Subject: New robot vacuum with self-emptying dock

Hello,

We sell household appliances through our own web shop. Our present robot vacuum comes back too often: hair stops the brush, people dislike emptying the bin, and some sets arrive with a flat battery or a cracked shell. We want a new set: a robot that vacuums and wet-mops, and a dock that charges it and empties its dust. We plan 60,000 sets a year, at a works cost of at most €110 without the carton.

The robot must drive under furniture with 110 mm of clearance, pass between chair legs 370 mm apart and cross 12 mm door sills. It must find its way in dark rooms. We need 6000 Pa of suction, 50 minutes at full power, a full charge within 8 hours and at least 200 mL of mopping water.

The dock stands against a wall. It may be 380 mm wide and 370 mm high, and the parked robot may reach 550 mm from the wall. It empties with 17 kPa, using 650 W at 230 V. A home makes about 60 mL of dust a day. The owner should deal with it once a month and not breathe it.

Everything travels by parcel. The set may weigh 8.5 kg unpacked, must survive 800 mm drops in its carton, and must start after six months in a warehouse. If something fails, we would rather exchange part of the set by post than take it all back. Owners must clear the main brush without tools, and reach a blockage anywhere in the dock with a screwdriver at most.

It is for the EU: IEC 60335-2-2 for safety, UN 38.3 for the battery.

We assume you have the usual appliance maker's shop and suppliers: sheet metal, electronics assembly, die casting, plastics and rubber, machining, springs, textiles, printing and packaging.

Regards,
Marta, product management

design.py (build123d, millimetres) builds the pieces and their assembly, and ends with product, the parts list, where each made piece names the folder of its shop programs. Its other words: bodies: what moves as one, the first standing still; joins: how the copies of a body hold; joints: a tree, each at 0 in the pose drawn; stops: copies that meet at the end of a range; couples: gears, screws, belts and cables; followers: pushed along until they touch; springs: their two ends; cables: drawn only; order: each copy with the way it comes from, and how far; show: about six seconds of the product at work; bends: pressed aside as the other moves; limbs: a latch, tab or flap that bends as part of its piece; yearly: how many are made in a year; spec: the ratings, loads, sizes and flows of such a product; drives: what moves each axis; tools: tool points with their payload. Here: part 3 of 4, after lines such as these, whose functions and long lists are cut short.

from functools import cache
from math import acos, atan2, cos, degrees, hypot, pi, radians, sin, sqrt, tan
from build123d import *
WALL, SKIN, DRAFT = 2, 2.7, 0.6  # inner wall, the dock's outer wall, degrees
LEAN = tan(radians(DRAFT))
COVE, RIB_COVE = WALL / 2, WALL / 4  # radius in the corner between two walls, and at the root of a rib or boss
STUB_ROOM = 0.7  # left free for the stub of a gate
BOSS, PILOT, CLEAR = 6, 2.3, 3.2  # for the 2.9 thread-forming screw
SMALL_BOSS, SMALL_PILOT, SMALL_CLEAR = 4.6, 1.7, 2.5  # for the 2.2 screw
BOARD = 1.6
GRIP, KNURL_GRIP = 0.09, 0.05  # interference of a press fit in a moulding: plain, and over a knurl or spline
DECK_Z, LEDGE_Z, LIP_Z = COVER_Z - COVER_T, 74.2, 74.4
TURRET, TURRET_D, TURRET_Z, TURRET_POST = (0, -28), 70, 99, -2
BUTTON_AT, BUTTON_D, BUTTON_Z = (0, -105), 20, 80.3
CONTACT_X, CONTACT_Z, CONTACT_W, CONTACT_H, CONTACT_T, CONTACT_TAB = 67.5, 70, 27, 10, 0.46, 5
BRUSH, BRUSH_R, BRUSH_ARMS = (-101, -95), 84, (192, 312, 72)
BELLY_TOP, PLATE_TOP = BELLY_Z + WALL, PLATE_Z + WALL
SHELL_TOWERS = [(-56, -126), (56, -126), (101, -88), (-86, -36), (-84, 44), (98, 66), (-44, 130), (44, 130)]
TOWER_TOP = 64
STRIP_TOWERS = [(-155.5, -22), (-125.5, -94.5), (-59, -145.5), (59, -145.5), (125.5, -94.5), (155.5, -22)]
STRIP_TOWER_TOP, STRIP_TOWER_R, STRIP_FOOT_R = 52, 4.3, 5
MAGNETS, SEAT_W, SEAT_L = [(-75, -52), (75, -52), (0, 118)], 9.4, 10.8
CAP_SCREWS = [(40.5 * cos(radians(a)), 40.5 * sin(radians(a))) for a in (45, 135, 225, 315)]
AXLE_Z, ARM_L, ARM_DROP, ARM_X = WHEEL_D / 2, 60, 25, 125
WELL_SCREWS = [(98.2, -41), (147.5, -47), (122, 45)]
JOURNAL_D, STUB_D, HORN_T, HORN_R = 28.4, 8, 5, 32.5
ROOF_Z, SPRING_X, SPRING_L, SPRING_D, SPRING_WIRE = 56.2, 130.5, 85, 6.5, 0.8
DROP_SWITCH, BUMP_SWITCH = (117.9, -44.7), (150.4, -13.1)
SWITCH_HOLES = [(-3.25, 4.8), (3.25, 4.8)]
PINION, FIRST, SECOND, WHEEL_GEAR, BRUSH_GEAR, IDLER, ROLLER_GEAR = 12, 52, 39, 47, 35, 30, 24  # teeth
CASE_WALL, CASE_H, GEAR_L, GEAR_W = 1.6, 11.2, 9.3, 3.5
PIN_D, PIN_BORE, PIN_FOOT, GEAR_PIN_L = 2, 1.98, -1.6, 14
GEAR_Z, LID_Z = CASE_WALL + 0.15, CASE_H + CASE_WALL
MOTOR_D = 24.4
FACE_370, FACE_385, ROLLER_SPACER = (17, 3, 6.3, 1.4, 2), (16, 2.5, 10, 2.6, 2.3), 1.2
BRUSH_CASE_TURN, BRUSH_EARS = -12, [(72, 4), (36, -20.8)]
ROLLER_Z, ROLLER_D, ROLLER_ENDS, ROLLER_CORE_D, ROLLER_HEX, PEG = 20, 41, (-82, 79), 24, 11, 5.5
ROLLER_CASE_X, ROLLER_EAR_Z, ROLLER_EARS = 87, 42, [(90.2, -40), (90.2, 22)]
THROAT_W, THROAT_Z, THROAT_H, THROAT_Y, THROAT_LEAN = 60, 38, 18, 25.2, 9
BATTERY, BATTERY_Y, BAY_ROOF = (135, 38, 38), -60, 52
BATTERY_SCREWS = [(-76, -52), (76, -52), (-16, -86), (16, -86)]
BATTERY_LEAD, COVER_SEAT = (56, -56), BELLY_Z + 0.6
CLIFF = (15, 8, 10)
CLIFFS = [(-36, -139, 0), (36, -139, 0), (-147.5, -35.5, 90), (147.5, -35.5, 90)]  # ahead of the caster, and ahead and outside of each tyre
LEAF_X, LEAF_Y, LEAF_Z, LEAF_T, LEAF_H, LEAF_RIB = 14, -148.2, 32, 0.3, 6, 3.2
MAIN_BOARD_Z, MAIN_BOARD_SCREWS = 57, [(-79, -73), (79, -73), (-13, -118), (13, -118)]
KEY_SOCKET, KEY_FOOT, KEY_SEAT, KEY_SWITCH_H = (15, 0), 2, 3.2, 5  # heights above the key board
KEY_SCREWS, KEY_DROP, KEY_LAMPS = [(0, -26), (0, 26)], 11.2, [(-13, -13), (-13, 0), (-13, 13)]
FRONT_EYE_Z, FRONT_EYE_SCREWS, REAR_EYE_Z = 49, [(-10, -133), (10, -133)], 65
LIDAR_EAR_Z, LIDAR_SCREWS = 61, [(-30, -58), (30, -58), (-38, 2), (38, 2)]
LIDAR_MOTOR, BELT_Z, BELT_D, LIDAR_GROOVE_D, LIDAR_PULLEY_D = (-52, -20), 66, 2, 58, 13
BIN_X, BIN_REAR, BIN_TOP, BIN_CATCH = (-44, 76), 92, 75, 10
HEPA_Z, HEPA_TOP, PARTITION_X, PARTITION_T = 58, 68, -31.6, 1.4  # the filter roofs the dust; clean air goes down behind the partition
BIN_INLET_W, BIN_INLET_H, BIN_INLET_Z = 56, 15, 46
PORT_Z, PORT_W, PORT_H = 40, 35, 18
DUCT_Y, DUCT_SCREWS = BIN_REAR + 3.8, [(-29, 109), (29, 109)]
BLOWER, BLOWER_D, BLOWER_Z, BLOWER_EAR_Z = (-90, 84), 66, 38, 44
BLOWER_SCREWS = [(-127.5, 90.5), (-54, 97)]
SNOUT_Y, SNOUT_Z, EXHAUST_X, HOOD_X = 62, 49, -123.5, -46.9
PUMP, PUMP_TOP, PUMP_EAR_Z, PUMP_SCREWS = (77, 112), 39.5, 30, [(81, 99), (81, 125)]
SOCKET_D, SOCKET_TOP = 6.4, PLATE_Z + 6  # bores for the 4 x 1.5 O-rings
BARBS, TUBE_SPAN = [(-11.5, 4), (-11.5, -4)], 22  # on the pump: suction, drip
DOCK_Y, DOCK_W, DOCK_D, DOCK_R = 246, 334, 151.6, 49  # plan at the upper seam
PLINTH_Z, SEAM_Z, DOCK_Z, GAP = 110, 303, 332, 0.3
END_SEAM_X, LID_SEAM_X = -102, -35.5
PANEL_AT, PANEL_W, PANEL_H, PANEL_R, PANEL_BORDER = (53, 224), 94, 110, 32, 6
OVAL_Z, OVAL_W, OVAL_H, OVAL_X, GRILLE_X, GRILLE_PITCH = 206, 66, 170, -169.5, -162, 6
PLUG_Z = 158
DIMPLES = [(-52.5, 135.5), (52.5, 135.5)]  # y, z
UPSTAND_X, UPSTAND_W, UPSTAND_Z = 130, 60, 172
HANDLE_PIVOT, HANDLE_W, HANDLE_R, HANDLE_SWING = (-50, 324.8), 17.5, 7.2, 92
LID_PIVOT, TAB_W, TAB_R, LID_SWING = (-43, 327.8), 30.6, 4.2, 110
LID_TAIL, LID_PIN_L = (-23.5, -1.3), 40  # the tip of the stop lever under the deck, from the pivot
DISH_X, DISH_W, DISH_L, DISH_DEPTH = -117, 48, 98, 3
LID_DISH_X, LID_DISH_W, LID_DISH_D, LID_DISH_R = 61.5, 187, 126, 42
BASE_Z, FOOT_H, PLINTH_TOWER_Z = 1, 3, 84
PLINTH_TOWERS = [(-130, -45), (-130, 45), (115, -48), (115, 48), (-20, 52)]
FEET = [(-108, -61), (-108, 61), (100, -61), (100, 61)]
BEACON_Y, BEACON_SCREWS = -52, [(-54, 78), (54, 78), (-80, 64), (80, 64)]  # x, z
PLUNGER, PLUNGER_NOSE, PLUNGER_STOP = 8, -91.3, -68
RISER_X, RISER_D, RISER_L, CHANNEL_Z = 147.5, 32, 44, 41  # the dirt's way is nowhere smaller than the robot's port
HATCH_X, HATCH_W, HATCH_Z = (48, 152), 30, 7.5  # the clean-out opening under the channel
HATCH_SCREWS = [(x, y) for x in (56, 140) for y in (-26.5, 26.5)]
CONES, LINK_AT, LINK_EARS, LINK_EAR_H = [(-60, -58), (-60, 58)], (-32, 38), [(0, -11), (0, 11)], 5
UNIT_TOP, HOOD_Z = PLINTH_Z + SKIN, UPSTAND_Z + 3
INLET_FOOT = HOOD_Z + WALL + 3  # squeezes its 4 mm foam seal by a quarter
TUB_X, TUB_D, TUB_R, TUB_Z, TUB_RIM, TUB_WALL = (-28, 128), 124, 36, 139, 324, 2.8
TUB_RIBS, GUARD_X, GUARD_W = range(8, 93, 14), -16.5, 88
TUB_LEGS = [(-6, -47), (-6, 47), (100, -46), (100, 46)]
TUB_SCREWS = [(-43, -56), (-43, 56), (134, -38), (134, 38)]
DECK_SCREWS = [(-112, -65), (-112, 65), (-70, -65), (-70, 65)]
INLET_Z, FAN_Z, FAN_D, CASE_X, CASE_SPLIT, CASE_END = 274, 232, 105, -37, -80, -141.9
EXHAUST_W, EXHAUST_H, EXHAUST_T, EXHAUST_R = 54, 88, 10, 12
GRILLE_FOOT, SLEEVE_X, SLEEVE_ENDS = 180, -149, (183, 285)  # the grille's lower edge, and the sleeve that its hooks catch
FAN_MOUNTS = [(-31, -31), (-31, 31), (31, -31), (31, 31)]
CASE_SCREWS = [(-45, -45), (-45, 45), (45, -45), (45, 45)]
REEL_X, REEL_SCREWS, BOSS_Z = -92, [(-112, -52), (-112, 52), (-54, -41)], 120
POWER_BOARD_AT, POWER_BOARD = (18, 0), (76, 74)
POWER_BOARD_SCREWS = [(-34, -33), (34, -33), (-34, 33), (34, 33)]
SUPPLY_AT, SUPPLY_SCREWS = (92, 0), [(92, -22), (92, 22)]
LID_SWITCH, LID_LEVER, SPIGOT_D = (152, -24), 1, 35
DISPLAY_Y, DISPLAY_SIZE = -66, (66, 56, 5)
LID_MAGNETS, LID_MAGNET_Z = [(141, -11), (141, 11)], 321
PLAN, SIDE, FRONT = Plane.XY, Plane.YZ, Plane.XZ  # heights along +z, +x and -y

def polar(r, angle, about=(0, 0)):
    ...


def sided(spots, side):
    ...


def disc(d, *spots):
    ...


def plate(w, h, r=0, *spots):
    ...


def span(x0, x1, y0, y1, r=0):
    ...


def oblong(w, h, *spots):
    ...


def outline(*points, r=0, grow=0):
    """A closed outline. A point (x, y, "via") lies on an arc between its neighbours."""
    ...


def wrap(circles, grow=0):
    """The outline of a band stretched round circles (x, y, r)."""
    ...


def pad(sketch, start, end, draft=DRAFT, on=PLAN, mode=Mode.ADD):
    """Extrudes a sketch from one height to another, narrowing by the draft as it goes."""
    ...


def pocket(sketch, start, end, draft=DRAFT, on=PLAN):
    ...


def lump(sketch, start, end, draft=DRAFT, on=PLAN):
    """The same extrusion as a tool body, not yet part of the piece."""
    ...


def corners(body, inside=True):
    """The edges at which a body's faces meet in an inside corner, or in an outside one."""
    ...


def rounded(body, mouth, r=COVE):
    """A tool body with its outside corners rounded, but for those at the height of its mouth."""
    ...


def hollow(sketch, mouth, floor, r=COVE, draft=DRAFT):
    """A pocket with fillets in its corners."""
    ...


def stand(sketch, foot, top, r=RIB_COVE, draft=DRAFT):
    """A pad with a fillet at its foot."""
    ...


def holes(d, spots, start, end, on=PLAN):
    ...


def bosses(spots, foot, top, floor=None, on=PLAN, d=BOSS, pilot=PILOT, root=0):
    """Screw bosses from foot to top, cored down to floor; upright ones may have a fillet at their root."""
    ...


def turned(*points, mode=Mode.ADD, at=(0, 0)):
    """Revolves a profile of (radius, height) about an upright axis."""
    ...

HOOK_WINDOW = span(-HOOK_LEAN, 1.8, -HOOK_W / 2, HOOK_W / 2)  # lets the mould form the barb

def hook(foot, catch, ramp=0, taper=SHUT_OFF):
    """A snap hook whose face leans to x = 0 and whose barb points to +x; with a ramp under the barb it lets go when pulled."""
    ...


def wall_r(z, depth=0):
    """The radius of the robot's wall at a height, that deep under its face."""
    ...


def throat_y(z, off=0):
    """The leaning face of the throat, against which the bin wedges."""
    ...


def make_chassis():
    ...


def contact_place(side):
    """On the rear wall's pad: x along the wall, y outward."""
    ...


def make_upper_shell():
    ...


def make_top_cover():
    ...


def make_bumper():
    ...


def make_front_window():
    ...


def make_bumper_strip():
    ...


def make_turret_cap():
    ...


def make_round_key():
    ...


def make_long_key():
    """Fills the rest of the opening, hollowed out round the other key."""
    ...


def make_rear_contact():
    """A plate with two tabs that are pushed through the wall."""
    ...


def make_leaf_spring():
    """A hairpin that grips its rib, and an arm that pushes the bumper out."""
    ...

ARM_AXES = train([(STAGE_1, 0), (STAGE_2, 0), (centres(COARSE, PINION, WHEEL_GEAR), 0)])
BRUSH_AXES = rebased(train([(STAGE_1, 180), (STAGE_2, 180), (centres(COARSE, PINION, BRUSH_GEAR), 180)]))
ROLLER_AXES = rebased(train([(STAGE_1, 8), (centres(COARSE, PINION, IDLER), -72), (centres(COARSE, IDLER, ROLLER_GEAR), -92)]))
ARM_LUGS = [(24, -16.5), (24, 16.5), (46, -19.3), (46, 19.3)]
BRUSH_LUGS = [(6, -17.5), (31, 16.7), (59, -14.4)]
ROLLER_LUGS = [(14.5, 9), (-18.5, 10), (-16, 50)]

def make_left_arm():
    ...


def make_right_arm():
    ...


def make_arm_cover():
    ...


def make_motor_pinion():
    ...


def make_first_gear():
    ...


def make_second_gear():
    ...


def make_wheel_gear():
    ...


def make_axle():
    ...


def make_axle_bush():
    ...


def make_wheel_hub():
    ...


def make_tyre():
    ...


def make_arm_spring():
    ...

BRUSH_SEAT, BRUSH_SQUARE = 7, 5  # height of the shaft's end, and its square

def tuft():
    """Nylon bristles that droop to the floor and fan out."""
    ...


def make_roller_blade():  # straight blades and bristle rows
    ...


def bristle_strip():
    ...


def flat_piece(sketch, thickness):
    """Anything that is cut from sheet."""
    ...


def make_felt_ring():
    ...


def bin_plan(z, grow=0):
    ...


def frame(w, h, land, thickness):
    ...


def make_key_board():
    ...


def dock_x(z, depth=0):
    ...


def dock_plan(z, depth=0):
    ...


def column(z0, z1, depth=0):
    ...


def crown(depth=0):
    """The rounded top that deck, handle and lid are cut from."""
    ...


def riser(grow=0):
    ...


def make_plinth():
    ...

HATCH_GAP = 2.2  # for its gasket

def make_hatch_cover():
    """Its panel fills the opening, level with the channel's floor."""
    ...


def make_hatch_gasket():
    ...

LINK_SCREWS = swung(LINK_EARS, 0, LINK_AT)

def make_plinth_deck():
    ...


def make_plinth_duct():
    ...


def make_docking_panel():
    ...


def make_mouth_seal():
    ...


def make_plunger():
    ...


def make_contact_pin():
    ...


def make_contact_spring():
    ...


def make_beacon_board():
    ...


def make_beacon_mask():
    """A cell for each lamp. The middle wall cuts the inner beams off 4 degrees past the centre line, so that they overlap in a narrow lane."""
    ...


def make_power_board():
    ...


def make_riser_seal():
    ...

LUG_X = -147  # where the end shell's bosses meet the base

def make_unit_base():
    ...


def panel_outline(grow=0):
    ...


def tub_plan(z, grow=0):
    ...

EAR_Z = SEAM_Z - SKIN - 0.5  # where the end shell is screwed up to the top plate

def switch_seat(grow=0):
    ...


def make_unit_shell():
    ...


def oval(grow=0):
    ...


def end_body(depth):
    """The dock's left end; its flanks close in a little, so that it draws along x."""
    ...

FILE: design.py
def make_end_shell():
    with BuildPart() as p:
        add(end_body(0) & lump(span(-100, 100, PLINTH_Z, SEAM_Z), END_SEAM_X, -175, on=SIDE))
        pad(oval(6.2), -165.5, OVAL_X, 45, SIDE)
        add(end_body(SKIN), mode=Mode.SUBTRACT)
        pad(oval(2.2), -167, GRILLE_X, on=SIDE)
        pocket(oval(), OVAL_X, GRILLE_X, on=SIDE)
        add(lump(disc(12.6, *DIMPLES), -170, LUG_X, on=SIDE) & end_body(1))
        pocket(disc(9, *DIMPLES), -170, LUG_X - WALL, on=SIDE)
        holes(CLEAR, DIMPLES, LUG_X - WALL, LUG_X, SIDE)
        # ears for the deck's screws hold its top against the exhaust
        for x, y in DECK_SCREWS[:2]:
            root, top = -156, EAR_Z + LEAN * (x - 3.5 + 156)
            add(lump(span(y * 0.92, y * 1.2, top - 2.6, top), root, x + 4.5, on=SIDE) & end_body(1))
        bosses(DECK_SCREWS[:2], EAR_Z - 1, EAR_Z - 9, SEAM_Z)
    return p.part


def grille_slots():
    """Level slots above a diagonal, upright slots below it."""
    width, reach, low = 2.8, OVAL_W / 2 - 5, 186
    diagonal = lambda y: 226 + 0.62 * y
    crest = OVAL_Z + (OVAL_H - OVAL_W) / 2
    slots = []
    for k in range(12):
        z = 212 + k * GRILLE_PITCH
        half = sqrt(reach ** 2 - max(z - crest, 0) ** 2)
        end = min(half, (z - 229) / 0.62)
        if end + half > 6:
            slots.append(oblong(end + half, width, ((end - half) / 2, z)))
    for k in range(9):
        y = (k - 4) * GRILLE_PITCH
        slots.append(oblong(width, diagonal(y) - 3 - low, (y, (diagonal(y) - 3 + low) / 2)))
    return Sketch() + slots


def exhaust_plan(grow=0):
    return plate(EXHAUST_W + 2 * grow, EXHAUST_H + 2 * grow, EXHAUST_R + grow)


def above(z):
    return span(-50, 50, z, 320)


def sleeve(grow=0):
    return oval(grow - 2.5) & span(-50, 50, SLEEVE_ENDS[0] - grow, SLEEVE_ENDS[1] + grow)


GRILLE_HOOKS = [Plane((0, 0, z - side * 0.1), (0, 0, side), (1, 0, 0)).location for z, side in zip(SLEEVE_ENDS, (-1, 1))]


def make_grille_frame():
    back, step = GRILLE_X + WALL, OVAL_X + 1.5
    with BuildPart() as p:
        pad(oval(2.2), GRILLE_X, back, 0, SIDE)
        # the plug's cradle stands forward in the lower end; a finger reaches the grille's edge through the notch in its top
        cradle = lambda less: oval(-0.3 - less) & span(-50, 50, 128 + less, GRILLE_FOOT - less)
        pad(cradle(0), GRILLE_X, step, on=SIDE)
        pocket(cradle(WALL), back, step + WALL, on=SIDE)
        fillet(corners(p.part).filter_by_position(Axis.X, step + 1, step + 3), COVE)
        pad(disc(44, (0, PLUG_Z - 3)), step + 1, -149, on=SIDE)
        add(lump(span(0, 40, PLUG_Z - 8.5, PLUG_Z + 8.5), step + 1, back, on=SIDE) & lump(oval(-1), step, back, 0, SIDE))
        pad(span(-9, 9, PLUG_Z + 14, GRILLE_FOOT - 1), step + 1, back, on=SIDE)
        pocket(disc(40, (0, PLUG_Z - 3)), step, -149 - WALL, on=SIDE)
        pocket(span(0, 40, PLUG_Z - 6.5, PLUG_Z + 6.5) + span(-7, 7, PLUG_Z + 10, GRILLE_FOOT + 1), step - 0.01, GRILLE_X, on=SIDE)
        fillet(corners(p.part).filter_by(GeomType.CIRCLE).filter_by_position(Axis.X, -152, -150), COVE)
        holes(10, [(0, PLUG_Z - 10)], -149, -152, SIDE)
        # the grille lies on a ledge; a sleeve round the filter keeps fingers from the wiring
        pad(oval(2.2) & above(GRILLE_FOOT - WALL), back, back + 1.6, 0, SIDE)
        pad(sleeve(1.6), back + 1.6, SLEEVE_X, on=SIDE)
        relief = span(-5, 5, GRILLE_FOOT - STUB_ROOM, GRILLE_FOOT)  # in the finger notch, for the stub of the grille's gate
        pocket((oval() & above(GRILLE_FOOT)) + relief, GRILLE_X, back, 0, SIDE)
        pocket(sleeve(0.12), back, SLEEVE_X, on=SIDE)
    return p.part


def make_grille():
    """Pulls off from outside, with the exhaust filter on its back."""
    back = GRILLE_X + WALL
    with BuildPart() as p:
        pad(oval(-0.2) & above(GRILLE_FOOT + 0.2), GRILLE_X, back, 0, SIDE)
        # a collar grips the filter's soft frame, and two ramped hooks hold the grille
        pad(Pos(0, FAN_Z) * exhaust_plan(1.2), back, back + 5, on=SIDE)
        pocket(Pos(0, FAN_Z) * exhaust_plan(-0.1), back + 5, back, on=SIDE)
        for place in GRILLE_HOOKS:
            add(place * hook(back, SLEEVE_X - 0.05, ramp=0.5))
            add(place * lump(HOOK_WINDOW, back, GRILLE_X, 0), mode=Mode.SUBTRACT)
        pocket(grille_slots(), GRILLE_X, back, 0, SIDE)
    return p.part


def make_front_panel():
    with BuildPart() as p:
        # the border stands a little proud, so that it is thick enough to fill
        add((lump(panel_outline(), 82, 70, 0, FRONT) & column(PLINTH_Z, SEAM_Z, -0.4)) - column(PLINTH_Z, SEAM_Z, 1.2))
        add((lump(panel_outline(-PANEL_BORDER - 0.15), 82, 70, 0, FRONT) & column(PLINTH_Z, SEAM_Z, 0.5)) - column(PLINTH_Z, SEAM_Z, SKIN))
        add(lump(panel_outline(-PANEL_BORDER), 82, 70, 0, FRONT) - column(PLINTH_Z, SEAM_Z, 0.2), mode=Mode.SUBTRACT)
    return p.part


HANDLE_Z = HANDLE_PIVOT[1] - HANDLE_R


def island(grow):
    """The part of the deck that the handle lies round."""
    return lump(dock_plan(SEAM_Z, HANDLE_W - grow), HANDLE_Z - 3, DOCK_Z + 1)


def handle_bay(grow):
    x = HANDLE_PIVOT[0] + HANDLE_R + GAP + grow
    return lump(span(-200, x + 0.15, -100, 100), DOCK_Z + 1, HANDLE_Z - 0.1 - grow) - island(-GAP - grow)


def left_of(x):
    """The deck's side of the leaning seam that meets the top at x."""
    return lump(span(-200, x + 1.5, -100, 100), SEAM_Z, DOCK_Z + 1, 3)


def pillow(sketch_at, z, rise, steps):
    """A low dome over an outline; sketch_at gives the outline that far inside."""
    rows = [Pos(0, 0, z + rise * (1 - ((steps[-1] - s) / (steps[-1] - steps[0])) ** 2)) * sketch_at(s) for s in steps]
    return loft(rows, mode=Mode.PRIVATE)


def deck_room():
    return rounded((crown(WALL) & left_of(LID_SEAM_X - WALL)) - handle_bay(WALL), SEAM_Z)


def make_control_deck():
    dish = lambda less: plate(DISH_W - 2 * less, DISH_L - 2 * less, DISH_W / 2 - 0.5 - less, (DISH_X, 0))
    floor, under = DOCK_Z - DISH_DEPTH, DOCK_Z - WALL
    with BuildPart() as p:
        add((crown() & left_of(LID_SEAM_X)) - handle_bay(0))
        fillet(corners(p.part), RIB_COVE)
        add(deck_room(), mode=Mode.SUBTRACT)
        stand(dish(-WALL), under, floor - WALL, COVE, 20)
        pocket(dish(0), DOCK_Z, floor, 20)
        add(pillow(dish, floor - 0.1, 1.3, (1.2, 4, 8, 13)))
        pocket(oblong(BUTTON_D + 0.7, 2 * BUTTON_D + 0.7, (DISH_X, 0)), DOCK_Z, floor - WALL, 0)
        holes(2.8, [(DISH_X + x, y) for x, y in KEY_LAMPS], DOCK_Z, floor - WALL)
        # notch for the lid's tab, and the handle's bearings
        pocket(span(LID_PIVOT[0] - 6.8, 0, -TAB_W / 2 - GAP, TAB_W / 2 + GAP), DOCK_Z + 1, SEAM_Z, 0)
        pocket(outline((LID_PIVOT[0] + 7.8, LID_PIVOT[1]), (0, DOCK_Z + 0.3), (LID_PIVOT[0] + 6.2, DOCK_Z + 0.3)), -90, 90, 0, FRONT)
        holes(5.2, [HANDLE_PIVOT], -62, 62, FRONT)
        # wells, bosses and pads underneath
        stand(disc(9.4, *DECK_SCREWS), HANDLE_Z - 0.1 - WALL, SEAM_Z)
        pocket(disc(6.4, *DECK_SCREWS), HANDLE_Z, SEAM_Z + WALL)
        holes(CLEAR, DECK_SCREWS, SEAM_Z, SEAM_Z + WALL)
        bosses([(DISH_X + x, y) for x, y in KEY_SCREWS], floor - WALL, DOCK_BUTTON_Z - KEY_DROP + KEY_SEAT, floor - 0.2, d=SMALL_BOSS,
               pilot=SMALL_PILOT)
        pad(plate(2.6, 3, 0, *[(LID_PIVOT[0], side * (TAB_W / 2 + 2.3)) for side in (-1, 1)]), under, LID_PIVOT[1] + 1.55, 0)
    return p.part


DOCK_BUTTON_Z = DOCK_Z - 0.5


def make_handle():
    x, z = HANDLE_PIVOT
    side = lambda less: lump(outline((-200, HANDLE_Z), (x, HANDLE_Z), (x + HANDLE_R, z, "via"), (x, DOCK_Z + 0.01), (-200, DOCK_Z + 0.01)),
                             -90, 90, 0, FRONT)
    with BuildPart() as p:
        add((crown() & side(0)) - island(0))
        pad(plate(5, 13, 1.5, (-dock_x(SEAM_Z, 1.6), 0)), HANDLE_Z, HANDLE_Z + 2.2, 0)  # finger lug
        room = crown(WALL) & lump(span(-200, x + 4.4, -90, 90), HANDLE_Z, DOCK_Z)
        add(rounded(room - lump(dock_plan(SEAM_Z, HANDLE_W - WALL), DOCK_Z, HANDLE_Z), HANDLE_Z), mode=Mode.SUBTRACT)
        notch = outline((x - 2.6, HANDLE_Z), (x - 2.48, z + 0.1), (x, z + 2.48, "via"), (x + 2.48, z + 0.1), (x + 2.6, HANDLE_Z))
        pocket(notch, -61, 61, 0, FRONT)
    return p.part


def make_handle_pivot():
    with BuildPart() as p:
        pad(disc(7.6), 0, 2, 0)
        pad(disc(5), 0, -6, 0)
        pocket(disc(2), 2, -4.5)
    return p.part


def make_light_pipe():
    with BuildPart() as p:
        pad(disc(2.7), 0, -3, 0)
        pad(disc(4), -3, -5.8, 0)
    return p.part


LID_UNDER, GASKET_T = DOCK_Z - DISH_DEPTH - 2.6, 3.5

def make_dock_lid():
    x, z = LID_PIVOT
    dish = lambda less: plate(LID_DISH_W - 2 * less, LID_DISH_D - 2 * less, LID_DISH_R - 0.8 * less, (LID_DISH_X, 0))
    right = lump(span(LID_SEAM_X + 1.5 + GAP, 200, -100, 100), SEAM_Z, DOCK_Z + 1, -3)
    with BuildPart() as p:
        add(crown() & right)
        add(crown(WALL), mode=Mode.SUBTRACT)
        pad(dish(-WALL), DOCK_Z - WALL, LID_UNDER, 20)
        pocket(dish(0), DOCK_Z, DOCK_Z - DISH_DEPTH, 20)
        add(pillow(dish, DOCK_Z - DISH_DEPTH - 0.1, 1.8, (1.2, 6, 14, 26)))
        # the tab is the hinge's knuckle
        root = LID_SEAM_X + 3  # its ribs run into the wall of the dish
        knuckle = outline((root, DOCK_Z), (x, DOCK_Z), (x - TAB_R, z, "via"), (x, z - TAB_R), (x + 3, z - TAB_R), (root, LID_UNDER))
        pad(knuckle, -TAB_W / 2 + 0.1, TAB_W / 2 - 0.1, 0, FRONT)
        pocket(plate(10.4, 9, 0, (x + 3.1, -6.5), (x + 3.1, 6.5)), z - TAB_R, DOCK_Z - WALL)
        # its three ribs run on under the deck as the lever of the open stop
        tail = outline((x, z - TAB_R), (x, z + 1.8), (x + LID_TAIL[0], z + 1.8), (x + LID_TAIL[0], z + LID_TAIL[1]), (x - 6, z - TAB_R))
        for y in (-13.1, 0, 13.1):
            add(lump(tail, -20, 20, 0, FRONT) & lump(plate(60, 3.8, 0, (x, y)), z - TAB_R, z + 1.8))
        holes(3 - GRIP, [LID_PIVOT], -20, 20, FRONT)
        pad(plate(2.4, 6, 0, (LID_SWITCH[0], LID_SWITCH[1] + 9.7)), LID_UNDER + 1.5, SEAM_Z + 7.2)  # presses the lid switch
        # two pairs of magnets hold it down on its gasket
        pad(disc(9, *LID_MAGNETS), LID_UNDER, LID_MAGNET_Z)
        holes(6.1, LID_MAGNETS, LID_MAGNET_Z, LID_MAGNET_Z + 3)
        pocket(disc(5, *LID_MAGNETS), LID_MAGNET_Z + 3, LID_UNDER + 0.6)
    return p.part


def make_lid_gasket():
    return flat_piece(tub_plan(TUB_RIM, 1) - tub_plan(TUB_RIM, -4.5), GASKET_T)


def make_bag_chamber():
    flange = SEAM_Z - SKIN
    wall_x = TUB_X[0] + LEAN * (TUB_RIM - FAN_Z)
    mounts = [(y, FAN_Z + z) for y, z in FAN_MOUNTS]
    with BuildPart() as p:
        pad(tub_plan(flange), flange, TUB_Z)
        pad(tub_plan(flange, 0.5), flange, TUB_RIM)
        pad(tub_plan(flange, 3), flange, flange - WALL, 0)
        for x, y in TUB_SCREWS:
            pad(wrap([(x, y, 4), (x - (26 if x > 0 else -32), y * 0.8, 8)]), flange, flange - WALL, 0)
        bosses(TUB_SCREWS, flange - WALL, flange - 8, flange)
        bosses(TUB_LEGS, TUB_Z, TUB_Z - 9, root=RIB_COVE)
        # air outlet that holds the motor's filter, and the motor case's bosses
        pad(disc(52, (0, FAN_Z)), wall_x + 1, CASE_X + 2, on=SIDE)
        bosses(mounts, wall_x + 1.5, CASE_X, wall_x + 0.9, SIDE)
        # the display and the lid switch sit on the chamber, and are plugged in before the shell goes on
        for x in (PANEL_AT[0] - 24, PANEL_AT[0] + 24):
            rail = [Pos(0, 0, z) * span(x - w, x + w, DISPLAY_Y + out, -TUB_D / 2 + 2) for z, w, out in
                    ((flange, 1.8, LEAN * (PANEL_AT[1] - flange)), (PANEL_AT[1] - 30, 0.8, 30 * LEAN))]
            loft(rail, ruled=True)
        pad(wrap([(*LID_SWITCH, 8.5), (TUB_X[1] - 6, LID_SWITCH[1], 8.5)]), flange, flange - WALL, 0)
        pad(switch_seat(), flange, SEAM_Z, 0)
        pocket(plate(2.5, 12, 1, LID_SWITCH), SEAM_Z, flange - WALL, 0)
        floor = TUB_Z + TUB_WALL
        hollow(tub_plan(TUB_RIM, -TUB_WALL), TUB_RIM, floor, TUB_WALL / 2)
        # ribs keep air ways open between the bag and the walls; two stubs on the floor hold the foot of the bag guard
        for side in (-1, 1):
            for x in TUB_RIBS:
                wall = lambda z: TUB_D / 2 - TUB_WALL - LEAN * (TUB_RIM - z)
                loft([Pos(0, 0, z) * outline((x - w, side * (wall(z) + 0.5)), (x + w, side * (wall(z) + 0.5)),
                                             (x + tip, side * (wall(z) - high)), (x - tip, side * (wall(z) - high)))
                      for z, w, tip, high in ((floor, 2.3, 0.9, 5), (TUB_RIM - 24, 1.1, 0.4, 2))], ruled=True)
            pad(plate(1.8, 14, 0, (GUARD_X + 3, side * 28)), floor, floor + 16)
        pad(plate(96, 1.6, 0, *[(50, y) for y in (-30, -10, 10, 30)]), floor, floor + 3)
        pocket(disc(48, (0, FAN_Z)), CASE_X + 2, wall_x + 4, on=SIDE)
        holes(SPIGOT_D - 0.2, [(0, INLET_Z)], TUB_X[1] - 5.5, TUB_X[1] + 2, SIDE)
    return p.part


def make_bag_guard():
    """A grid that stands off the chamber's outlet wall, so that the motor draws through the whole bag; it lifts out for the foam filter."""
    foot, top, wall = TUB_Z + TUB_WALL, TUB_RIM - 8, lambda z: TUB_X[0] + TUB_WALL + LEAN * (TUB_RIM - z) + 0.1
    slots = [(y, z) for y in (-28, 0, 28) for z in range(170, 306, 9)]
    with BuildPart() as p:
        pad(span(-GUARD_W / 2, GUARD_W / 2, foot, top, 4), GUARD_X, GUARD_X + 1.8, 0, SIDE)
        pocket(oblong(24, 5.5, *slots), GUARD_X, GUARD_X + 1.8, 0, SIDE)
        for z0, z1 in ((foot + 4, FAN_Z - 30), (FAN_Z + 30, top - 4)):
            pad(plate(1.5, z1 - z0, 0, *[(y, (z0 + z1) / 2) for y in (-14, 14)]), GUARD_X, wall(z0), on=SIDE)
        fillet(corners(p.part), RIB_COVE)
    return p.part


def make_inlet_duct():
    """Bonded to the chamber only: its foot stands on a foam seal, so that the chamber can be lifted off the power board."""
    foot, top = INLET_FOOT, INLET_Z + 21
    with BuildPart() as p:
        pad(riser(-0.5), foot, top)
        pad(disc(SPIGOT_D, (0, INLET_Z)), RISER_X, TUB_X[1] - 11, on=SIDE)
        hollow(riser(-2.5), foot, top - WALL)
        pocket(disc(SPIGOT_D - 3.8, (0, INLET_Z)), TUB_X[1] - 11, RISER_X - 3, on=SIDE)
    return p.part


def case_flange(x0, x1):
    ears = [(y, FAN_Z + z) for y, z in CASE_SCREWS]
    pad(disc(FAN_D + 15, (0, FAN_Z)) + disc(10, *ears), x0, x1, 0, SIDE)
    return ears


def make_motor_case():
    at = (0, FAN_Z)
    with BuildPart() as p:
        ears = case_flange(CASE_SPLIT, CASE_SPLIT + WALL)
        pad(disc(FAN_D + 11, at), CASE_SPLIT + WALL, CASE_X, on=SIDE)
        pocket(disc(FAN_D + 7, at), CASE_SPLIT, CASE_X - WALL, on=SIDE)
        bosses(ears, CASE_SPLIT + WALL, CASE_SPLIT + 9, CASE_SPLIT, SIDE, 5.6)
        pocket(Sketch() + [oblong(2 * sqrt(22 ** 2 - z ** 2), 4, (0, FAN_Z + z)) for z in range(-18, 19, 6)], CASE_X, CASE_X - WALL,
               0, SIDE)
        holes(CLEAR, [(y, FAN_Z + z) for y, z in FAN_MOUNTS], CASE_X, CASE_X - WALL, SIDE)
    return p.part


EXHAUST_BACK = GRILLE_X + WALL + EXHAUST_T


def exhaust_ring(land):
    """Follows the exhaust filter's frame."""
    return exhaust_plan(land / 2 - 3) - exhaust_plan(-land / 2 - 3)


def make_exhaust_seal():
    return flat_piece(exhaust_ring(5), 4)


def make_motor_cowl():
    at, end = (0, FAN_Z), CASE_END + WALL
    with BuildPart() as p:
        ears = case_flange(CASE_SPLIT, CASE_SPLIT - WALL)
        pad(disc(FAN_D + 11, at), CASE_SPLIT - WALL, CASE_END, 6, SIDE)
        pocket(disc(FAN_D + 7.4, at), CASE_SPLIT, end, 6, SIDE)
        pad(disc(44, at), end, end + 10, on=SIDE)
        pocket(disc(40, at), end + 10, end, on=SIDE)
        holes(CLEAR, ears, CASE_SPLIT, CASE_SPLIT - WALL, SIDE)
        pocket(plate(36, 6, 2.5, *[(0, FAN_Z + z) for z in (-34.5, -26, 26, 34.5)]) + disc(5.2, (37, FAN_Z)), CASE_END, end, 0, SIDE)
        pad(Pos(*at) * exhaust_ring(2.2), CASE_END, EXHAUST_BACK + 2.7, on=SIDE)
    return p.part


def make_fan_cup():
    r = FAN_D / 2
    with BuildPart() as p:
        turned((22, 0), (36, 0), (36, 2.9), (r - 3, 2.9), (r - 3, 0), (r + 3.2, 0), (r + 3.3, 14), (r - 1, 14), (r - 1, 5), (22, 5))
    return p.part


def make_tail_cup():
    with BuildPart() as p:
        turned((6, 0), (20, 0), (20.1, 10), (14.6, 10), (14.6, 4), (6, 4))
    return p.part


def make_outlet_seal():
    return flat_piece(disc(56) - disc(44), 3)


def make_motor_filter():
    """Pulls out from inside the bag chamber."""
    return flat_piece(disc(49.5), 10)


# ================================================================ bought parts
def tapping_screw(d, length, head, high):
    with BuildPart() as p:
        turned((0, -length), (0.1 * d, -length), (d / 2, 0.8 * d - length), (d / 2, 0), (head / 2, 0), (head / 2, 0.58 * high),
               (0.33 * head, high), (0, high))
        pocket(plate(0.5 * head, 0.6) + plate(0.6, 0.5 * head), high, 0.4 * high, 0)
    return p.part


def machine_screw(d, length, head, high):
    with BuildPart() as p:
        turned((0, -length), (0.38 * d, -length), (d / 2, 0.12 * d - length), (d / 2, 0), (head / 2, 0), (head / 2, 0.45 * high),
               (0.29 * head, high), (0, high))
        pocket(plate(0.5 * head, 0.6) + plate(0.6, 0.5 * head), high, 0.4 * high, 0)
    return p.part


def dowel(d, length):
    with BuildPart() as p:
        pad(disc(d), 0, length, 0)
        chamfer(p.edges().filter_by(GeomType.CIRCLE), d / 10)
    return p.part


def motor_can(d, length, face=FACE_370):
    """Face at z = 0, shaft along +z, two tapped holes on y."""
    spacing, thread, boss, boss_h, shaft = face
    with BuildPart() as p:
        pad(disc(d), 0, -length, 0)
        fillet(p.edges().sort_by(Axis.Z)[-1], 1)
        pad(disc(boss), 0, boss_h, 0)
        pad(plate(0.5, 2.5, 0, (-9.5, 0), (9.5, 0)), -length, -length - 1.2, 0)
        pocket(disc(12), -2, 2 - length, 0)
        holes(shaft + 0.05, [(0, 0)], boss_h, -length)
        holes(thread, [(0, -spacing / 2), (0, spacing / 2)], 0, -4)
    return p.part


def motor_rotor(length, tail=0, face=FACE_370):
    with BuildPart() as p:
        pad(disc(face[-1]), 10.8, -length - tail, 0)
        pad(disc(11.4), -2.1, 2.1 - length, 0)
    return p.part


def lever_switch():
    with BuildPart() as p:
        pad(span(-6.4, 6.4, 0, 6.5) - disc(2, *SWITCH_HOLES), -2.9, 2.9, 0)
        pad(plate(0.9, 2.5, 0, (-5, 7.5), (0, 7.5), (5, 7.5)), -0.2, 0.2, 0)
    return p.part


def switch_lever(rise=4):
    with BuildPart() as p:
        pad(outline((-6, 0), (-4.5, 0), (9.1, 0.25 - rise), (9.1, -rise), (-4.5, -0.25), (-6, -0.25)), -1.8, 1.8, 0)
    return p.part


def lidar_base():
    ears = [(x - TURRET[0], y - TURRET[1]) for x, y in LIDAR_SCREWS]
    motor = (LIDAR_MOTOR[0] - TURRET[0], LIDAR_MOTOR[1] - TURRET[1])
    with BuildPart() as p:
        pad(disc(68), 55, LIDAR_EAR_Z + 2, 0)
        pad(wrap([(0, 0, 30), (*motor, 14)]) + [wrap([(0, 0, 12), (*ear, 4)]) for ear in ears], LIDAR_EAR_Z, LIDAR_EAR_Z + 2, 0)
        pad(disc(MOTOR_D, motor), LIDAR_EAR_Z, 46, 0)
        pad(disc(25), LIDAR_EAR_Z + 2, 70, 0)
        pad(disc(28), 70, 72, 0)
        holes(CLEAR, ears, LIDAR_EAR_Z, LIDAR_EAR_Z + 2)
        holes(2.1, [motor], LIDAR_EAR_Z + 2, 50)
        pocket(disc(12, motor), 58, 50, 0)
    return p.part


def grooved(d, z0, z1, bore):
    """Half a belt pulley's section: the belt's bed is d across."""
    r = d / 2
    return [(bore, z0), (r + 1.4, z0), (r + 1.4, BELT_Z - 1.4), (r, BELT_Z - 0.9), (r, BELT_Z + 0.9), (r + 1.4, BELT_Z + 1.4),
            (r + 1.4, z1)]


def lidar_head():
    with BuildPart() as p:
        turned(*grooved(LIDAR_GROOVE_D, 63.5, 69, 12.6), (31, 70), (31, 91), (29, 93), (0, 93), (0, 72.2), (14.2, 72.2), (14.2, 69.8),
               (12.6, 69.8))
        holes(6, [(-9, 84.6), (9, 84.6)], -35, -26, FRONT)  # laser and receiver
    return p.part


def lidar_pulley():
    with BuildPart() as p:
        turned((0, 50.2), (5.8, 50.2), (5.8, 57.8), (1, 57.8), *grooved(LIDAR_PULLEY_D, 63.5, 68, 1), (0, 68))
    return p.part


def lidar_belt():
    wheels = [(*TURRET, LIDAR_GROOVE_D / 2), (*LIDAR_MOTOR, LIDAR_PULLEY_D / 2)]
    with BuildPart() as p:
        pad(wrap(wheels, BELT_D) - wrap(wheels), BELT_Z - 0.9, BELT_Z + 0.9, 0)
        fillet(p.edges().filter_by(Plane.XY), 0.7)
    return p.part


def blower_housing():
    ears = [(x - BLOWER[0], y - BLOWER[1]) for x, y in BLOWER_SCREWS]
    snout = (SNOUT_Y - BLOWER[1], SNOUT_Z)
    with BuildPart() as p:
        pad(disc(BLOWER_D), BLOWER_Z, BLOWER_Z + 22, 0)
        fillet(p.edges().filter_by(GeomType.CIRCLE), 6)
        pad(plate(20, 16, 2, snout), 0, EXHAUST_X - BLOWER[0] - 4, 0, SIDE)
        pad(Sketch() + [wrap([(0, 0, 9), (*ear, 3.8)]) for ear in ears], BLOWER_EAR_Z, BLOWER_EAR_Z + WALL, 0)
        pad(outline(*[polar(19, a) for a in (0, 50, 120, 170, 240, 290)], r=3), BLOWER_Z + 22, BLOWER_Z + 24, 0)
        pad(disc(8) + plate(10, 5, 0, (9, -9)), BLOWER_Z + 24, BLOWER_Z + 27, 0)
        pocket(disc(BLOWER_D - 6), BLOWER_Z + 2.5, BLOWER_Z + 19, 0)
        pocket(plate(17, 13, 1, snout), -5, -45, 0, SIDE)
        holes(28, [(0, 0)], BLOWER_Z, BLOWER_Z + 3)
        holes(3.05, [(0, 0)], BLOWER_Z + 18, BLOWER_Z + 24.5)
        holes(6.2, [(0, 0)], BLOWER_Z + 22.5, BLOWER_Z + 24.5)
        holes(CLEAR, ears, BLOWER_EAR_Z, BLOWER_EAR_Z + WALL)
    return p.part


def impeller(d, z0, z1):
    """A back plate at z1 with swept vanes that reach to z0."""
    pad(disc(d), z1, z1 + (1 if z1 < z0 else -1), 0)
    vanes = [outline(polar(0.24 * d, a), polar(0.49 * d, a + 40), polar(0.49 * d, a + 43), polar(0.24 * d, a + 7))
             for a in range(0, 360, 40)]
    pad(Sketch() + vanes, z1, z0, 0)


def blower_impeller():
    with BuildPart() as p:
        impeller(48, BLOWER_Z + 4, BLOWER_Z + 12)
        pad(disc(22), BLOWER_Z + 12, BLOWER_Z + 18.8, 0)
        pad(disc(3), BLOWER_Z + 18, BLOWER_Z + 24.3, 0)
        pad(disc(6), BLOWER_Z + 22.7, BLOWER_Z + 24.3, 0)
    return p.part


FAN_L = 93


def fan_stator():
    """Inlet face at z = 0, motor along +z."""
    r = FAN_D / 2
    with BuildPart() as p:
        turned((18, 0), (r, 0), (r, 32), (36, 36), (36, 76), (15, 82), (15, FAN_L), (0, FAN_L), (0, 90), (4.05, 90), (4.05, 78),
               (33, 73), (33, 66), (20, 66), (20, 40), (33, 40), (33, 30), (4.05, 30), (4.05, 22), (r - 1.5, 22), (r - 1.5, 1.5), (18, 1.5))
        holes(12, [polar(26, a) for a in range(0, 360, 60)], 20, 85)
    return p.part


def fan_rotor():
    with BuildPart() as p:
        impeller(92, 4, 16)
        pad(disc(8), 15, 89.8, 0)
        pad(disc(12), 16, 21.8, 0)
        pad(disc(38), 41, 65, 0)
        pad(disc(12), 30.2, 41, 0)
    return p.part


def eared(body, z0, z1, ears, ear_z):
    """A boxed unit with screw ears."""
    centre = body.bounding_box().center()
    with BuildPart() as p:
        pad(body, z0, z1, 0)
        pad(Sketch() + [wrap([(centre.X, centre.Y, 5), (*ear, 3.6)]) for ear in ears], ear_z, ear_z + WALL, 0)
        holes(CLEAR, ears, ear_z, ear_z + WALL)
    return p.part


def battery_pack():
    length, width, height = BATTERY
    with BuildPart() as p:
        pad(plate(width, height, 9, (0, height / 2)), -length / 2, length / 2, 0, SIDE)
        pad(plate(15, 6, 0, (BATTERY_LEAD[0], BATTERY_LEAD[1] - BATTERY_Y)), height, height + 7, 0)  # JST XH socket, 5 poles
    return p.part


def front_eye():
    with BuildPart() as p:
        pad(plate(58, 16, 5, (0, FRONT_EYE_Z + 2)), 152, 143, 0, FRONT)
        pad(span(-15, 15, -146, -129), FRONT_EYE_Z, FRONT_EYE_Z + WALL, 0)
        holes(CLEAR, FRONT_EYE_SCREWS, FRONT_EYE_Z, FRONT_EYE_Z + WALL)
        holes(5, [(x, FRONT_EYE_Z + 3) for x in (-21, -7, 7, 21)], 152, 150, FRONT)
    return p.part


def rear_eye():
    with BuildPart() as p:
        pad(oblong(11.9, 5.9), 0, 2.3, 0)
        pad(plate(16, 9, 1), 0, -6, 0)
        pocket(plate(3.6, 3.6, 1, (-2.3, 0), (2.3, 0)), 2.3, -3.5, 0)  # a left and a right receiver, with a wall between them
    return p.part


def filter_cassette():
    """Lies across the top of the bin, mesh downward; its soft frame seals on the walls."""
    x0, x1, y0, y1 = PARTITION_X + 4, BIN_X[1] - 5, throat_y(HEPA_Z, 8), BIN_REAR - 5
    with BuildPart() as p:
        loft([Pos(0, 0, z) * (bin_plan(z, 0.2 - WALL) & span(PARTITION_X - 0.1, 100, 0, 120)) for z in (HEPA_Z, HEPA_TOP)], ruled=True)
        fillet(p.edges().group_by(Axis.Z)[1].group_by(Axis.X)[0], COVE)
        pleats(x1 - x0, y1 - y0, HEPA_Z, HEPA_TOP, ((x0 + x1) / 2, (y0 + y1) / 2))
    return p.part


def pleats(w, h, z0, z1, at=(0, 0)):
    count = int(w / 4)
    for start, end, off in ((z0, z1 - 1, 0), (z1, z0 + 1, 2)):
        pocket(plate(1.5, h, 0, *[(at[0] + 4 * k - 2 * count + 1 + off, at[1]) for k in range(count)]), start, end, 0)


def exhaust_filter():
    with BuildPart() as p:
        pad(exhaust_plan(), 0, EXHAUST_T, 0)
        pleats(EXHAUST_W - 10, EXHAUST_H - 12, 0, EXHAUST_T)
    return p.part


def dust_bag():
    face = TUB_X[1] - 5
    with BuildPart() as p:
        pad(span(GUARD_X + 4.2, face - 1.5, -52.5, 52.5, 28), TUB_Z + TUB_WALL + 3, TUB_RIM - 4, 0)
        fillet(p.edges().group_by(Axis.Z)[0] + p.edges().group_by(Axis.Z)[-1], 12)
        pocket(span(GUARD_X + 5.2, face - 2.5, -51.5, 51.5, 27), TUB_Z + 17, TUB_RIM - 16, 0)
        pad(plate(48, 52, 5, (0, INLET_Z)), face, face - 2.5, 0, SIDE)  # card collar
        holes(SPIGOT_D - 1.3, [(0, INLET_Z)], face, face - 4, SIDE)
    return p.part


def mains_plug():
    with BuildPart() as p:
        pad(span(-18, 9, PLUG_Z - 11, PLUG_Z + 8, 3) & disc(39.4, (0, PLUG_Z - 3)), -152, -168, 0, SIDE)
        pad(disc(9, (0, PLUG_Z - 10)), -152, -160, 0, SIDE)  # cord grip
        pad(span(8, 22, PLUG_Z - 5, PLUG_Z + 5, 1), GRILLE_X, -168, 0, SIDE)
        pad(span(21, 31, PLUG_Z - 3.5, PLUG_Z + 3.5, 1), GRILLE_X - 0.5, -168.5, 0, SIDE)
    return p.part


def cord_grommet():
    with BuildPart() as p:
        turned((3.3, -2), (4.7, -2), (5.5, -0.4), (5.5, 0), (5.05, 0), (5.05, WALL), (6.5, WALL), (6.5, WALL + 1), (3.9, WALL + 1),
               (3.3, WALL))
    return p.part


def link_half(depth):
    with BuildPart() as p:
        pad(plate(20, 10, 1), 0, SKIN, 0)
        pad(plate(24, 14, 1), SKIN, SKIN + depth, 0)
        pad(oblong(7, 29), SKIN + LINK_EAR_H, SKIN + LINK_EAR_H + WALL, 0)
        holes(SMALL_CLEAR, LINK_EARS, SKIN, SKIN + depth)
    return p.part


def water_pump():
    place = Pos(*PUMP)
    with BuildPart() as p:
        pad(place * span(-19, -4, -8, 8, 2), PLATE_TOP + 2, PUMP_TOP, 0)
        add(place * lump(disc(15.5, (0, 31.5)), -5, 18, 0, SIDE))
        pad(place * disc(4.2, *BARBS), PUMP_TOP, PUMP_TOP + 6, 0)
        pocket(place * disc(2, *BARBS), PUMP_TOP + 6, PUMP_TOP - 4, 0)
        pocket(place * plate(11, 12, 2, (-11.5, 0)), PUMP_TOP - 4, PUMP_TOP - 8, 0)
        pad(wrap([(*ear, 3.6) for ear in PUMP_SCREWS]), PUMP_EAR_Z, PUMP_EAR_Z + WALL, 0)
        holes(CLEAR, PUMP_SCREWS, PUMP_EAR_Z, PUMP_EAR_Z + WALL)
    return p.part


def water_tube():
    """From a nipple on the chassis over to the pump's barb."""
    r, top = TUBE_SPAN / 2, PUMP_TOP + 7
    with BuildPart() as p:
        with BuildLine(FRONT):
            Line((0, SOCKET_TOP + 0.5), (0, top))
            ThreePointArc((0, top), (r, top + r), (TUBE_SPAN, top))
            Line((TUBE_SPAN, top), (TUBE_SPAN, PUMP_TOP + 0.5))
        with BuildSketch(PLAN.offset(SOCKET_TOP + 0.5)):
            add(disc(6) - disc(4))
        sweep()
    return p.part


def rubber_foot():
    with BuildPart() as p:
        pad(disc(10), 0, -FOOT_H, 15)
    return p.part


def o_ring():
    with BuildPart() as p:
        Torus(2.75, 0.75)
    return p.part


# ================================================================ where everything stands
HERE, DOCK, FLIP = Location(), Pos(0, DOCK_Y), Rot(180, 0, 0)
SIDES = (-1, 1)  # the robot's right, then its left


def facing(origin, z_dir, x_dir):
    return Plane(origin, x_dir, z_dir).location


def down(spots, z, frame=HERE):
    """Screws that go down from a face at z."""
    return [frame * Pos(x, y, z) for x, y in spots]


def up(spots, z, frame=HERE):
    return [place * FLIP for place in down(spots, z, frame)]


def phases(axes, pairs, last):
    """The turn of each gear, motor first, at which its teeth lie in its neighbour's gaps."""
    turns = [last]
    for k in (2, 1, 0):
        driver, driven = pairs[k]
        line = degrees(atan2(axes[k][1] - axes[k + 1][1], axes[k][0] - axes[k + 1][0]))
        turns.insert(0, line + 180 + 180 / driver - (turns[0] - line) * driven / driver)
    return turns


class Drive:
    """A motor and three stages of spur gears in a case."""

    def __init__(self, name, frame, axes, pairs, lugs, last=0, on_lid=False, face=FACE_370, spacer=0):
        self.name, self.frame, self.axes, self.pairs = name, frame, axes, pairs
        self.turns = phases(axes, pairs, last)
        line = degrees(atan2(axes[1][1] - axes[0][1], axes[1][0] - axes[0][0]))
        self.motor = frame * Pos(*axes[0], LID_Z * on_lid - spacer) * Rot(0, 0, line) * (FLIP if on_lid else HERE)
        self.motor_screws = down([(0, -face[0] / 2), (0, face[0] / 2)], CASE_WALL + spacer, self.motor)
        self.lid_screws = down(lugs, LID_Z, frame)
        self.pins = down(axes[1:3], PIN_FOOT, frame)
        self.out = tuple(Plane(frame).z_dir)

    def gear(self, k, z=GEAR_Z):
        return self.frame * Pos(*self.axes[k], z) * Rot(0, 0, self.turns[k])


REDUCTION = [(PINION, FIRST), (PINION, SECOND)]
ARMS = [Drive(name, facing((side * ARM_X, -ARM_L, AXLE_Z), (side, 0, 0), (0, 1, 0)), ARM_AXES, REDUCTION + [(PINION, WHEEL_GEAR)], ARM_LUGS)
        for name, side in zip(("right wheel", "left wheel"), SIDES)]
SWEEPER = Drive("side brush", Pos(*BRUSH, PLATE_TOP) * Rot(0, 0, BRUSH_CASE_TURN), BRUSH_AXES, REDUCTION + [(PINION, BRUSH_GEAR)],
                BRUSH_LUGS, BRUSH_ARMS[0] - BRUSH_CASE_TURN, on_lid=True)
ROLLER = Drive("roller", facing((ROLLER_CASE_X, 0, ROLLER_Z), (1, 0, 0), (0, 1, 0)), ROLLER_AXES,
               [(PINION, FIRST), (PINION, IDLER), (IDLER, ROLLER_GEAR)], ROLLER_LUGS, face=FACE_385, spacer=ROLLER_SPACER)
DRIVES = [*ARMS, SWEEPER, ROLLER]
KEYS = [Pos(*BUTTON_AT, BUTTON_Z), DOCK * Pos(DISH_X, 0, DOCK_BUTTON_Z)]
WHEEL_MOTOR_L, BRUSH_MOTOR_L, ROLLER_MOTOR = 31, 18, (27.7, 38)


def on_roller(x):
    return ROLLER.frame * Pos(0, 0, x - ROLLER_CASE_X)


def on_dock_x(x, z=FAN_Z):
    """On the dock's long axis, looking to the left."""
    return DOCK * facing((x, 0, z), (-1, 0, 0), (0, 1, 0))


def leaning(origin, x_dir, out, angle):
    """On a wall that faces that way and leans back by the angle."""
    return facing(origin, (out[0] * cos(radians(angle)), out[1] * cos(radians(angle)), sin(radians(angle))), x_dir)


def from_left(spots, x):
    return [DOCK * facing((x, y, z), (-1, 0, 0), (0, 1, 0)) for y, z in spots]


PLUNGERS = [DOCK * facing((side * CONTACT_X, PLUNGER_STOP, CONTACT_Z), (0, 1, 0), (1, 0, 0)) for side in SIDES]
BEACON = DOCK * FRONT.offset(-BEACON_Y - BOARD).location
SWITCHES = [*(Pos(side * x, y, z + 2.9) * Rot(0, 90 - 90 * side, 0) for (x, y), z in ((DROP_SWITCH, ROOF_Z), (BUMP_SWITCH, PLATE_TOP))
              for side in SIDES),
            DOCK * facing((*LID_SWITCH, SEAM_Z + 6.5), (-1, 0, 0), (0, 1, 0))]
LEAVES = [Pos(side * LEAF_X, LEAF_Y, LEAF_Z) * Rot(0, 90 - 90 * side, 0) for side in SIDES]
DISPLAY = DOCK * leaning((PANEL_AT[0], DISPLAY_Y, PANEL_AT[1]), (1, 0, 0), (0, -1), -DRAFT)
PIVOT_Y = DOCK_D / 2 - HANDLE_W + WALL - 0.06
PIVOTS = [DOCK * facing((HANDLE_PIVOT[0], side * PIVOT_Y, HANDLE_PIVOT[1]), (0, side, 0), (1, 0, 0)) for side in SIDES]
SPRING_Y, SPRING_Z = HORN_T / 2 - ARM_L, AXLE_Z + HORN_R
THROAT_MID = THROAT_Z + THROAT_H / 2
FLAP = leaning((0, BIN_REAR + LEAN * (PORT_Z - PLATE_TOP), PORT_Z), (-1, 0, 0), (0, 1), -DRAFT)
INLET_FLAP = leaning((0, throat_y(BIN_INLET_Z, 3 + WALL), BIN_INLET_Z), (-1, 0, 0), (0, 1), THROAT_LEAN)

SCREWS = {
    "right housing": down(sided(WELL_SCREWS, -1), AXLE_Z + WALL),
    "left housing": down(WELL_SCREWS, AXLE_Z + WALL),
    "roller case": down(ROLLER_EARS, ROLLER_EAR_Z + WALL),
    "blower": down(BLOWER_SCREWS, BLOWER_EAR_Z + WALL),
    "duct": down(DUCT_SCREWS, PORT_Z + 1),
    "pump": down(PUMP_SCREWS, PUMP_EAR_Z + WALL),
    "lidar": down(LIDAR_SCREWS, LIDAR_EAR_Z + WALL),
    "front eye": down(FRONT_EYE_SCREWS, FRONT_EYE_Z + WALL),
    "main board": down(MAIN_BOARD_SCREWS, MAIN_BOARD_Z + BOARD),
    "shell": up(SHELL_TOWERS, TOWER_TOP - WALL),
    "bottom cover": up(BATTERY_SCREWS, COVER_SEAT),
    "strip": up(STRIP_TOWERS, STRIP_TOWER_TOP - WALL),
    "side brush": up([BRUSH], BRUSH_SEAT - 1.4),
    "beacon": up(BEACON_SCREWS, 0, BEACON),
    "plinth": up(PLINTH_TOWERS, PLINTH_TOWER_Z - WALL, DOCK),
    "hatch": up(HATCH_SCREWS, HATCH_Z - HATCH_GAP - WALL, DOCK),
    "reel": down(REEL_SCREWS, BOSS_Z + WALL, DOCK),
    "supply": down(SUPPLY_SCREWS, BOSS_Z + WALL, DOCK),
    "power board": down(POWER_BOARD_SCREWS, BOSS_Z + BOARD, DOCK * Pos(*POWER_BOARD_AT)),
    "motor case": from_left([(y, FAN_Z + z) for y, z in FAN_MOUNTS], CASE_X - WALL),
    "cowl": from_left([(y, FAN_Z + z) for y, z in CASE_SCREWS], CASE_SPLIT - WALL),
    "chamber legs": up(TUB_LEGS, TUB_Z - 9 - WALL, DOCK),
    "unit shell": down(TUB_SCREWS, SEAM_Z, DOCK),
    "end shell": from_left(DIMPLES, LUG_X - WALL),
}
SMALL_SCREWS = {**{d.name: d.lid_screws for d in DRIVES}, "cap": up(CAP_SCREWS, 70, Pos(*TURRET) * Rot(0, 0, TURRET_POST)),
                "brush case": down(BRUSH_EARS, WALL, SWEEPER.frame),
                "lower link": up(LINK_SCREWS, PLINTH_Z - SKIN - LINK_EAR_H - WALL, DOCK),
                "upper link": down(LINK_SCREWS, UNIT_TOP + LINK_EAR_H + WALL, DOCK)}

if __name__ == "__main__":
    screw, small_screw, key_screw = tapping_screw(2.9, 9.5, 5.5, 2.4), tapping_screw(2.2, 6.5, 4.2, 1.8), tapping_screw(2.2, 9.5, 4.2, 1.8)
    long_screw, motor_screw, roller_screw = tapping_screw(2.9, 13, 5.5, 2.4), machine_screw(3, 5, 5.6, 2.4), machine_screw(2.5, 6, 5, 2.1)
    arm_cover, pinion, first_gear, second_gear = make_arm_cover(), make_motor_pinion(), make_first_gear(), make_second_gear()
    wheel_gear, axle, axle_bush, hub, tyre = make_wheel_gear(), make_axle(), make_axle_bush(), make_wheel_hub(), make_tyre()
    wheel_motor, wheel_rotor = motor_can(MOTOR_D, WHEEL_MOTOR_L), motor_rotor(WHEEL_MOTOR_L, 6)
    encoder_board, encoder_magnet = flat_piece(disc(22) - disc(4), 1), flat_piece(disc(14) - disc(1.96), 2.5)
    gear_pin, arm_spring, leaf, contact = dowel(PIN_D, GEAR_PIN_L), make_arm_spring(), make_leaf_spring(), make_rear_contact()
    switch, lever, magnet, cliff = lever_switch(), switch_lever(), dowel(6, 3), flat_piece(plate(*CLIFF[:2]), CLIFF[2])
    blade, bristles, felt, sweep_tuft = make_roller_blade(), bristle_strip(), make_felt_ring(), tuft()
    round_key, long_key, key_board = make_round_key(), make_long_key(), make_key_board()
    seal_ring, foot, link = o_ring(), rubber_foot(), link_half(8)

    plunger, contact_pin, contact_spring = make_plunger(), make_contact_pin(), make_contact_spring()
    pivot, light_pipe, tube = make_handle_pivot(), make_light_pipe(), water_tube()
    riser_seal = make_riser_seal()
    assembly = Compound(children=[
        DOCK * make_plinth(),  # Plinth-1
        DOCK * make_plinth_deck(),  # Plinth deck-1
        *[place * foot for place in down(FEET, FOOT_H, DOCK)],  # Foot
        DOCK * make_plinth_duct(),  # Plinth duct-1
        DOCK * make_docking_panel(),  # Docking panel-1
        DOCK * make_mouth_seal(),  # Mouth seal-1
        *[place * plunger for place in PLUNGERS],  # Plunger
        *[place * Pos(0, 0, PLUNGER_NOSE - PLUNGER_STOP) * contact_pin for place in PLUNGERS],  # Contact pin
        *[place * Pos(0, 0, WALL) * contact_spring for place in PLUNGERS],  # Contact spring
        BEACON * make_beacon_board(),  # Beacon board-1
        BEACON * make_beacon_mask(),  # Beacon mask-1
        DOCK * make_hatch_cover(),  # Hatch cover-1
        DOCK * Pos(0, 0, HATCH_Z - HATCH_GAP) * make_hatch_gasket(),  # Hatch gasket-1
        *[DOCK * Pos(RISER_X, 0, z) * riser_seal for z in (UPSTAND_Z, HOOD_Z + WALL)],  # Riser seal
        *[DOCK * Pos(*LINK_AT, PLINTH_Z) * turn * link for turn in (FLIP, HERE)],  # Link connector
        DOCK * make_unit_base(),  # Unit base-1
        DOCK * eared(disc(100, (REEL_X, 0)), UNIT_TOP + 1.5, 160, REEL_SCREWS, BOSS_Z),  # Cord reel-1
        DOCK * eared(plate(56, 32, 1, SUPPLY_AT), UNIT_TOP + 0.6, 135.5, SUPPLY_SCREWS, BOSS_Z),  # Power supply-1
        DOCK * Pos(*POWER_BOARD_AT, BOSS_Z) * make_power_board(),  # Power board-1
        DOCK * make_bag_chamber(),  # Bag chamber-1
        DOCK * make_inlet_duct(),  # Inlet duct-1
        on_dock_x(CASE_X + 13) * make_motor_filter(),  # Motor filter-1
        DOCK * make_bag_guard(),  # Bag guard-1
        DOCK * dust_bag(),  # Dust bag-1
        on_dock_x(CASE_X + 3) * make_outlet_seal(),  # Outlet seal-1
        DOCK * make_motor_case(),  # Motor case-1
        on_dock_x(CASE_X - WALL) * make_fan_cup(),  # Fan cup-1
        on_dock_x(CASE_X - WALL - 4.5) * fan_stator(),  # Suction motor-1
        on_dock_x(CASE_X - WALL - 4.5) * fan_rotor(),  # Suction rotor-1
        on_dock_x(CASE_END + WALL) * FLIP * make_tail_cup(),  # Tail cup-1
        DOCK * make_motor_cowl(),  # Motor cowl-1
        DOCK * make_unit_shell(),  # Unit shell-1
        DOCK * make_front_panel(),  # Front panel-1
        DISPLAY * flat_piece(plate(*DISPLAY_SIZE[:2], 2), DISPLAY_SIZE[2]),  # Display-1
        DOCK * make_end_shell(),  # End shell-1
        DOCK * make_grille_frame(),  # Grille frame-1
        DOCK * make_grille(),  # Grille-1
        on_dock_x(EXHAUST_BACK) * exhaust_filter(),  # Exhaust filter-1
        on_dock_x(EXHAUST_BACK + 4) * make_exhaust_seal(),  # Exhaust seal-1
        on_dock_x(-149, PLUG_Z - 10) * cord_grommet(),  # Cord grommet-1
        DOCK * mains_plug(),  # Mains plug-1
        DOCK * make_control_deck(),  # Control deck-1
        *[place * light_pipe for place in down(KEY_LAMPS, -1.5, KEYS[1])],  # Light pipe
        DOCK * make_handle(),  # Handle-1
        *[place * pivot for place in PIVOTS],  # Handle pivot
        SWITCHES[4] * switch,  # Lid switch-1
        SWITCHES[4] * switch_lever(LID_LEVER),  # Lid switch lever-1
        DOCK * make_dock_lid(),  # Dock lid-1
        *[place * magnet for z in (LID_MAGNET_Z - 3.2, LID_MAGNET_Z) for place in down(LID_MAGNETS, z, DOCK)],  # Lid magnet
        DOCK * Pos(0, 0, LID_UNDER - GASKET_T) * make_lid_gasket(),  # Lid gasket-1
        DOCK * facing((LID_PIVOT[0], -LID_PIN_L / 2, LID_PIVOT[1]), (0, 1, 0), (1, 0, 0)) * dowel(3, LID_PIN_L),  # Lid pin-1
        HERE * make_chassis(),  # Chassis-1
        HERE * make_upper_shell(),  # Upper shell-1
        HERE * make_top_cover(),  # Top cover-1
        *[place * magnet for z in (DECK_Z - 5.5, DECK_Z - 2.4) for place in down(MAGNETS, z)],  # Magnet
        Pos(*TURRET) * Rot(0, 0, TURRET_POST) * make_turret_cap(),  # Turret cap-1
        *[place * round_key for place in KEYS],  # Round key
        *[place * long_key for place in KEYS],  # Long key
        *[place * Pos(0, 0, -KEY_DROP - BOARD) * key_board for place in KEYS],  # Key board
        *[contact_place(side) * contact for side in SIDES],  # Rear contact
        facing((0, wall_r(REAR_EYE_Z, 2.65), REAR_EYE_Z), (0, 1, 0), (1, 0, 0)) * rear_eye(),  # Rear eye-1
        HERE * make_bumper(),  # Bumper-1
        HERE * make_front_window(),  # Front window-1
        HERE * make_bumper_strip(),  # Bumper strip-1
        *[place * leaf for place in LEAVES],  # Leaf spring
        *[place * switch for place in SWITCHES[:4]],  # Switch
        *[place * lever for place in SWITCHES[:4]],  # Switch lever
        HERE * front_eye(),  # Front eye-1
        *[Pos(x, y, PLATE_TOP) * Rot(0, 0, turn) * cliff for x, y, turn in CLIFFS],  # Cliff sensor
        ARMS[0].frame * make_right_arm(),  # Right arm-1
        ARMS[1].frame * make_left_arm(),  # Left arm-1
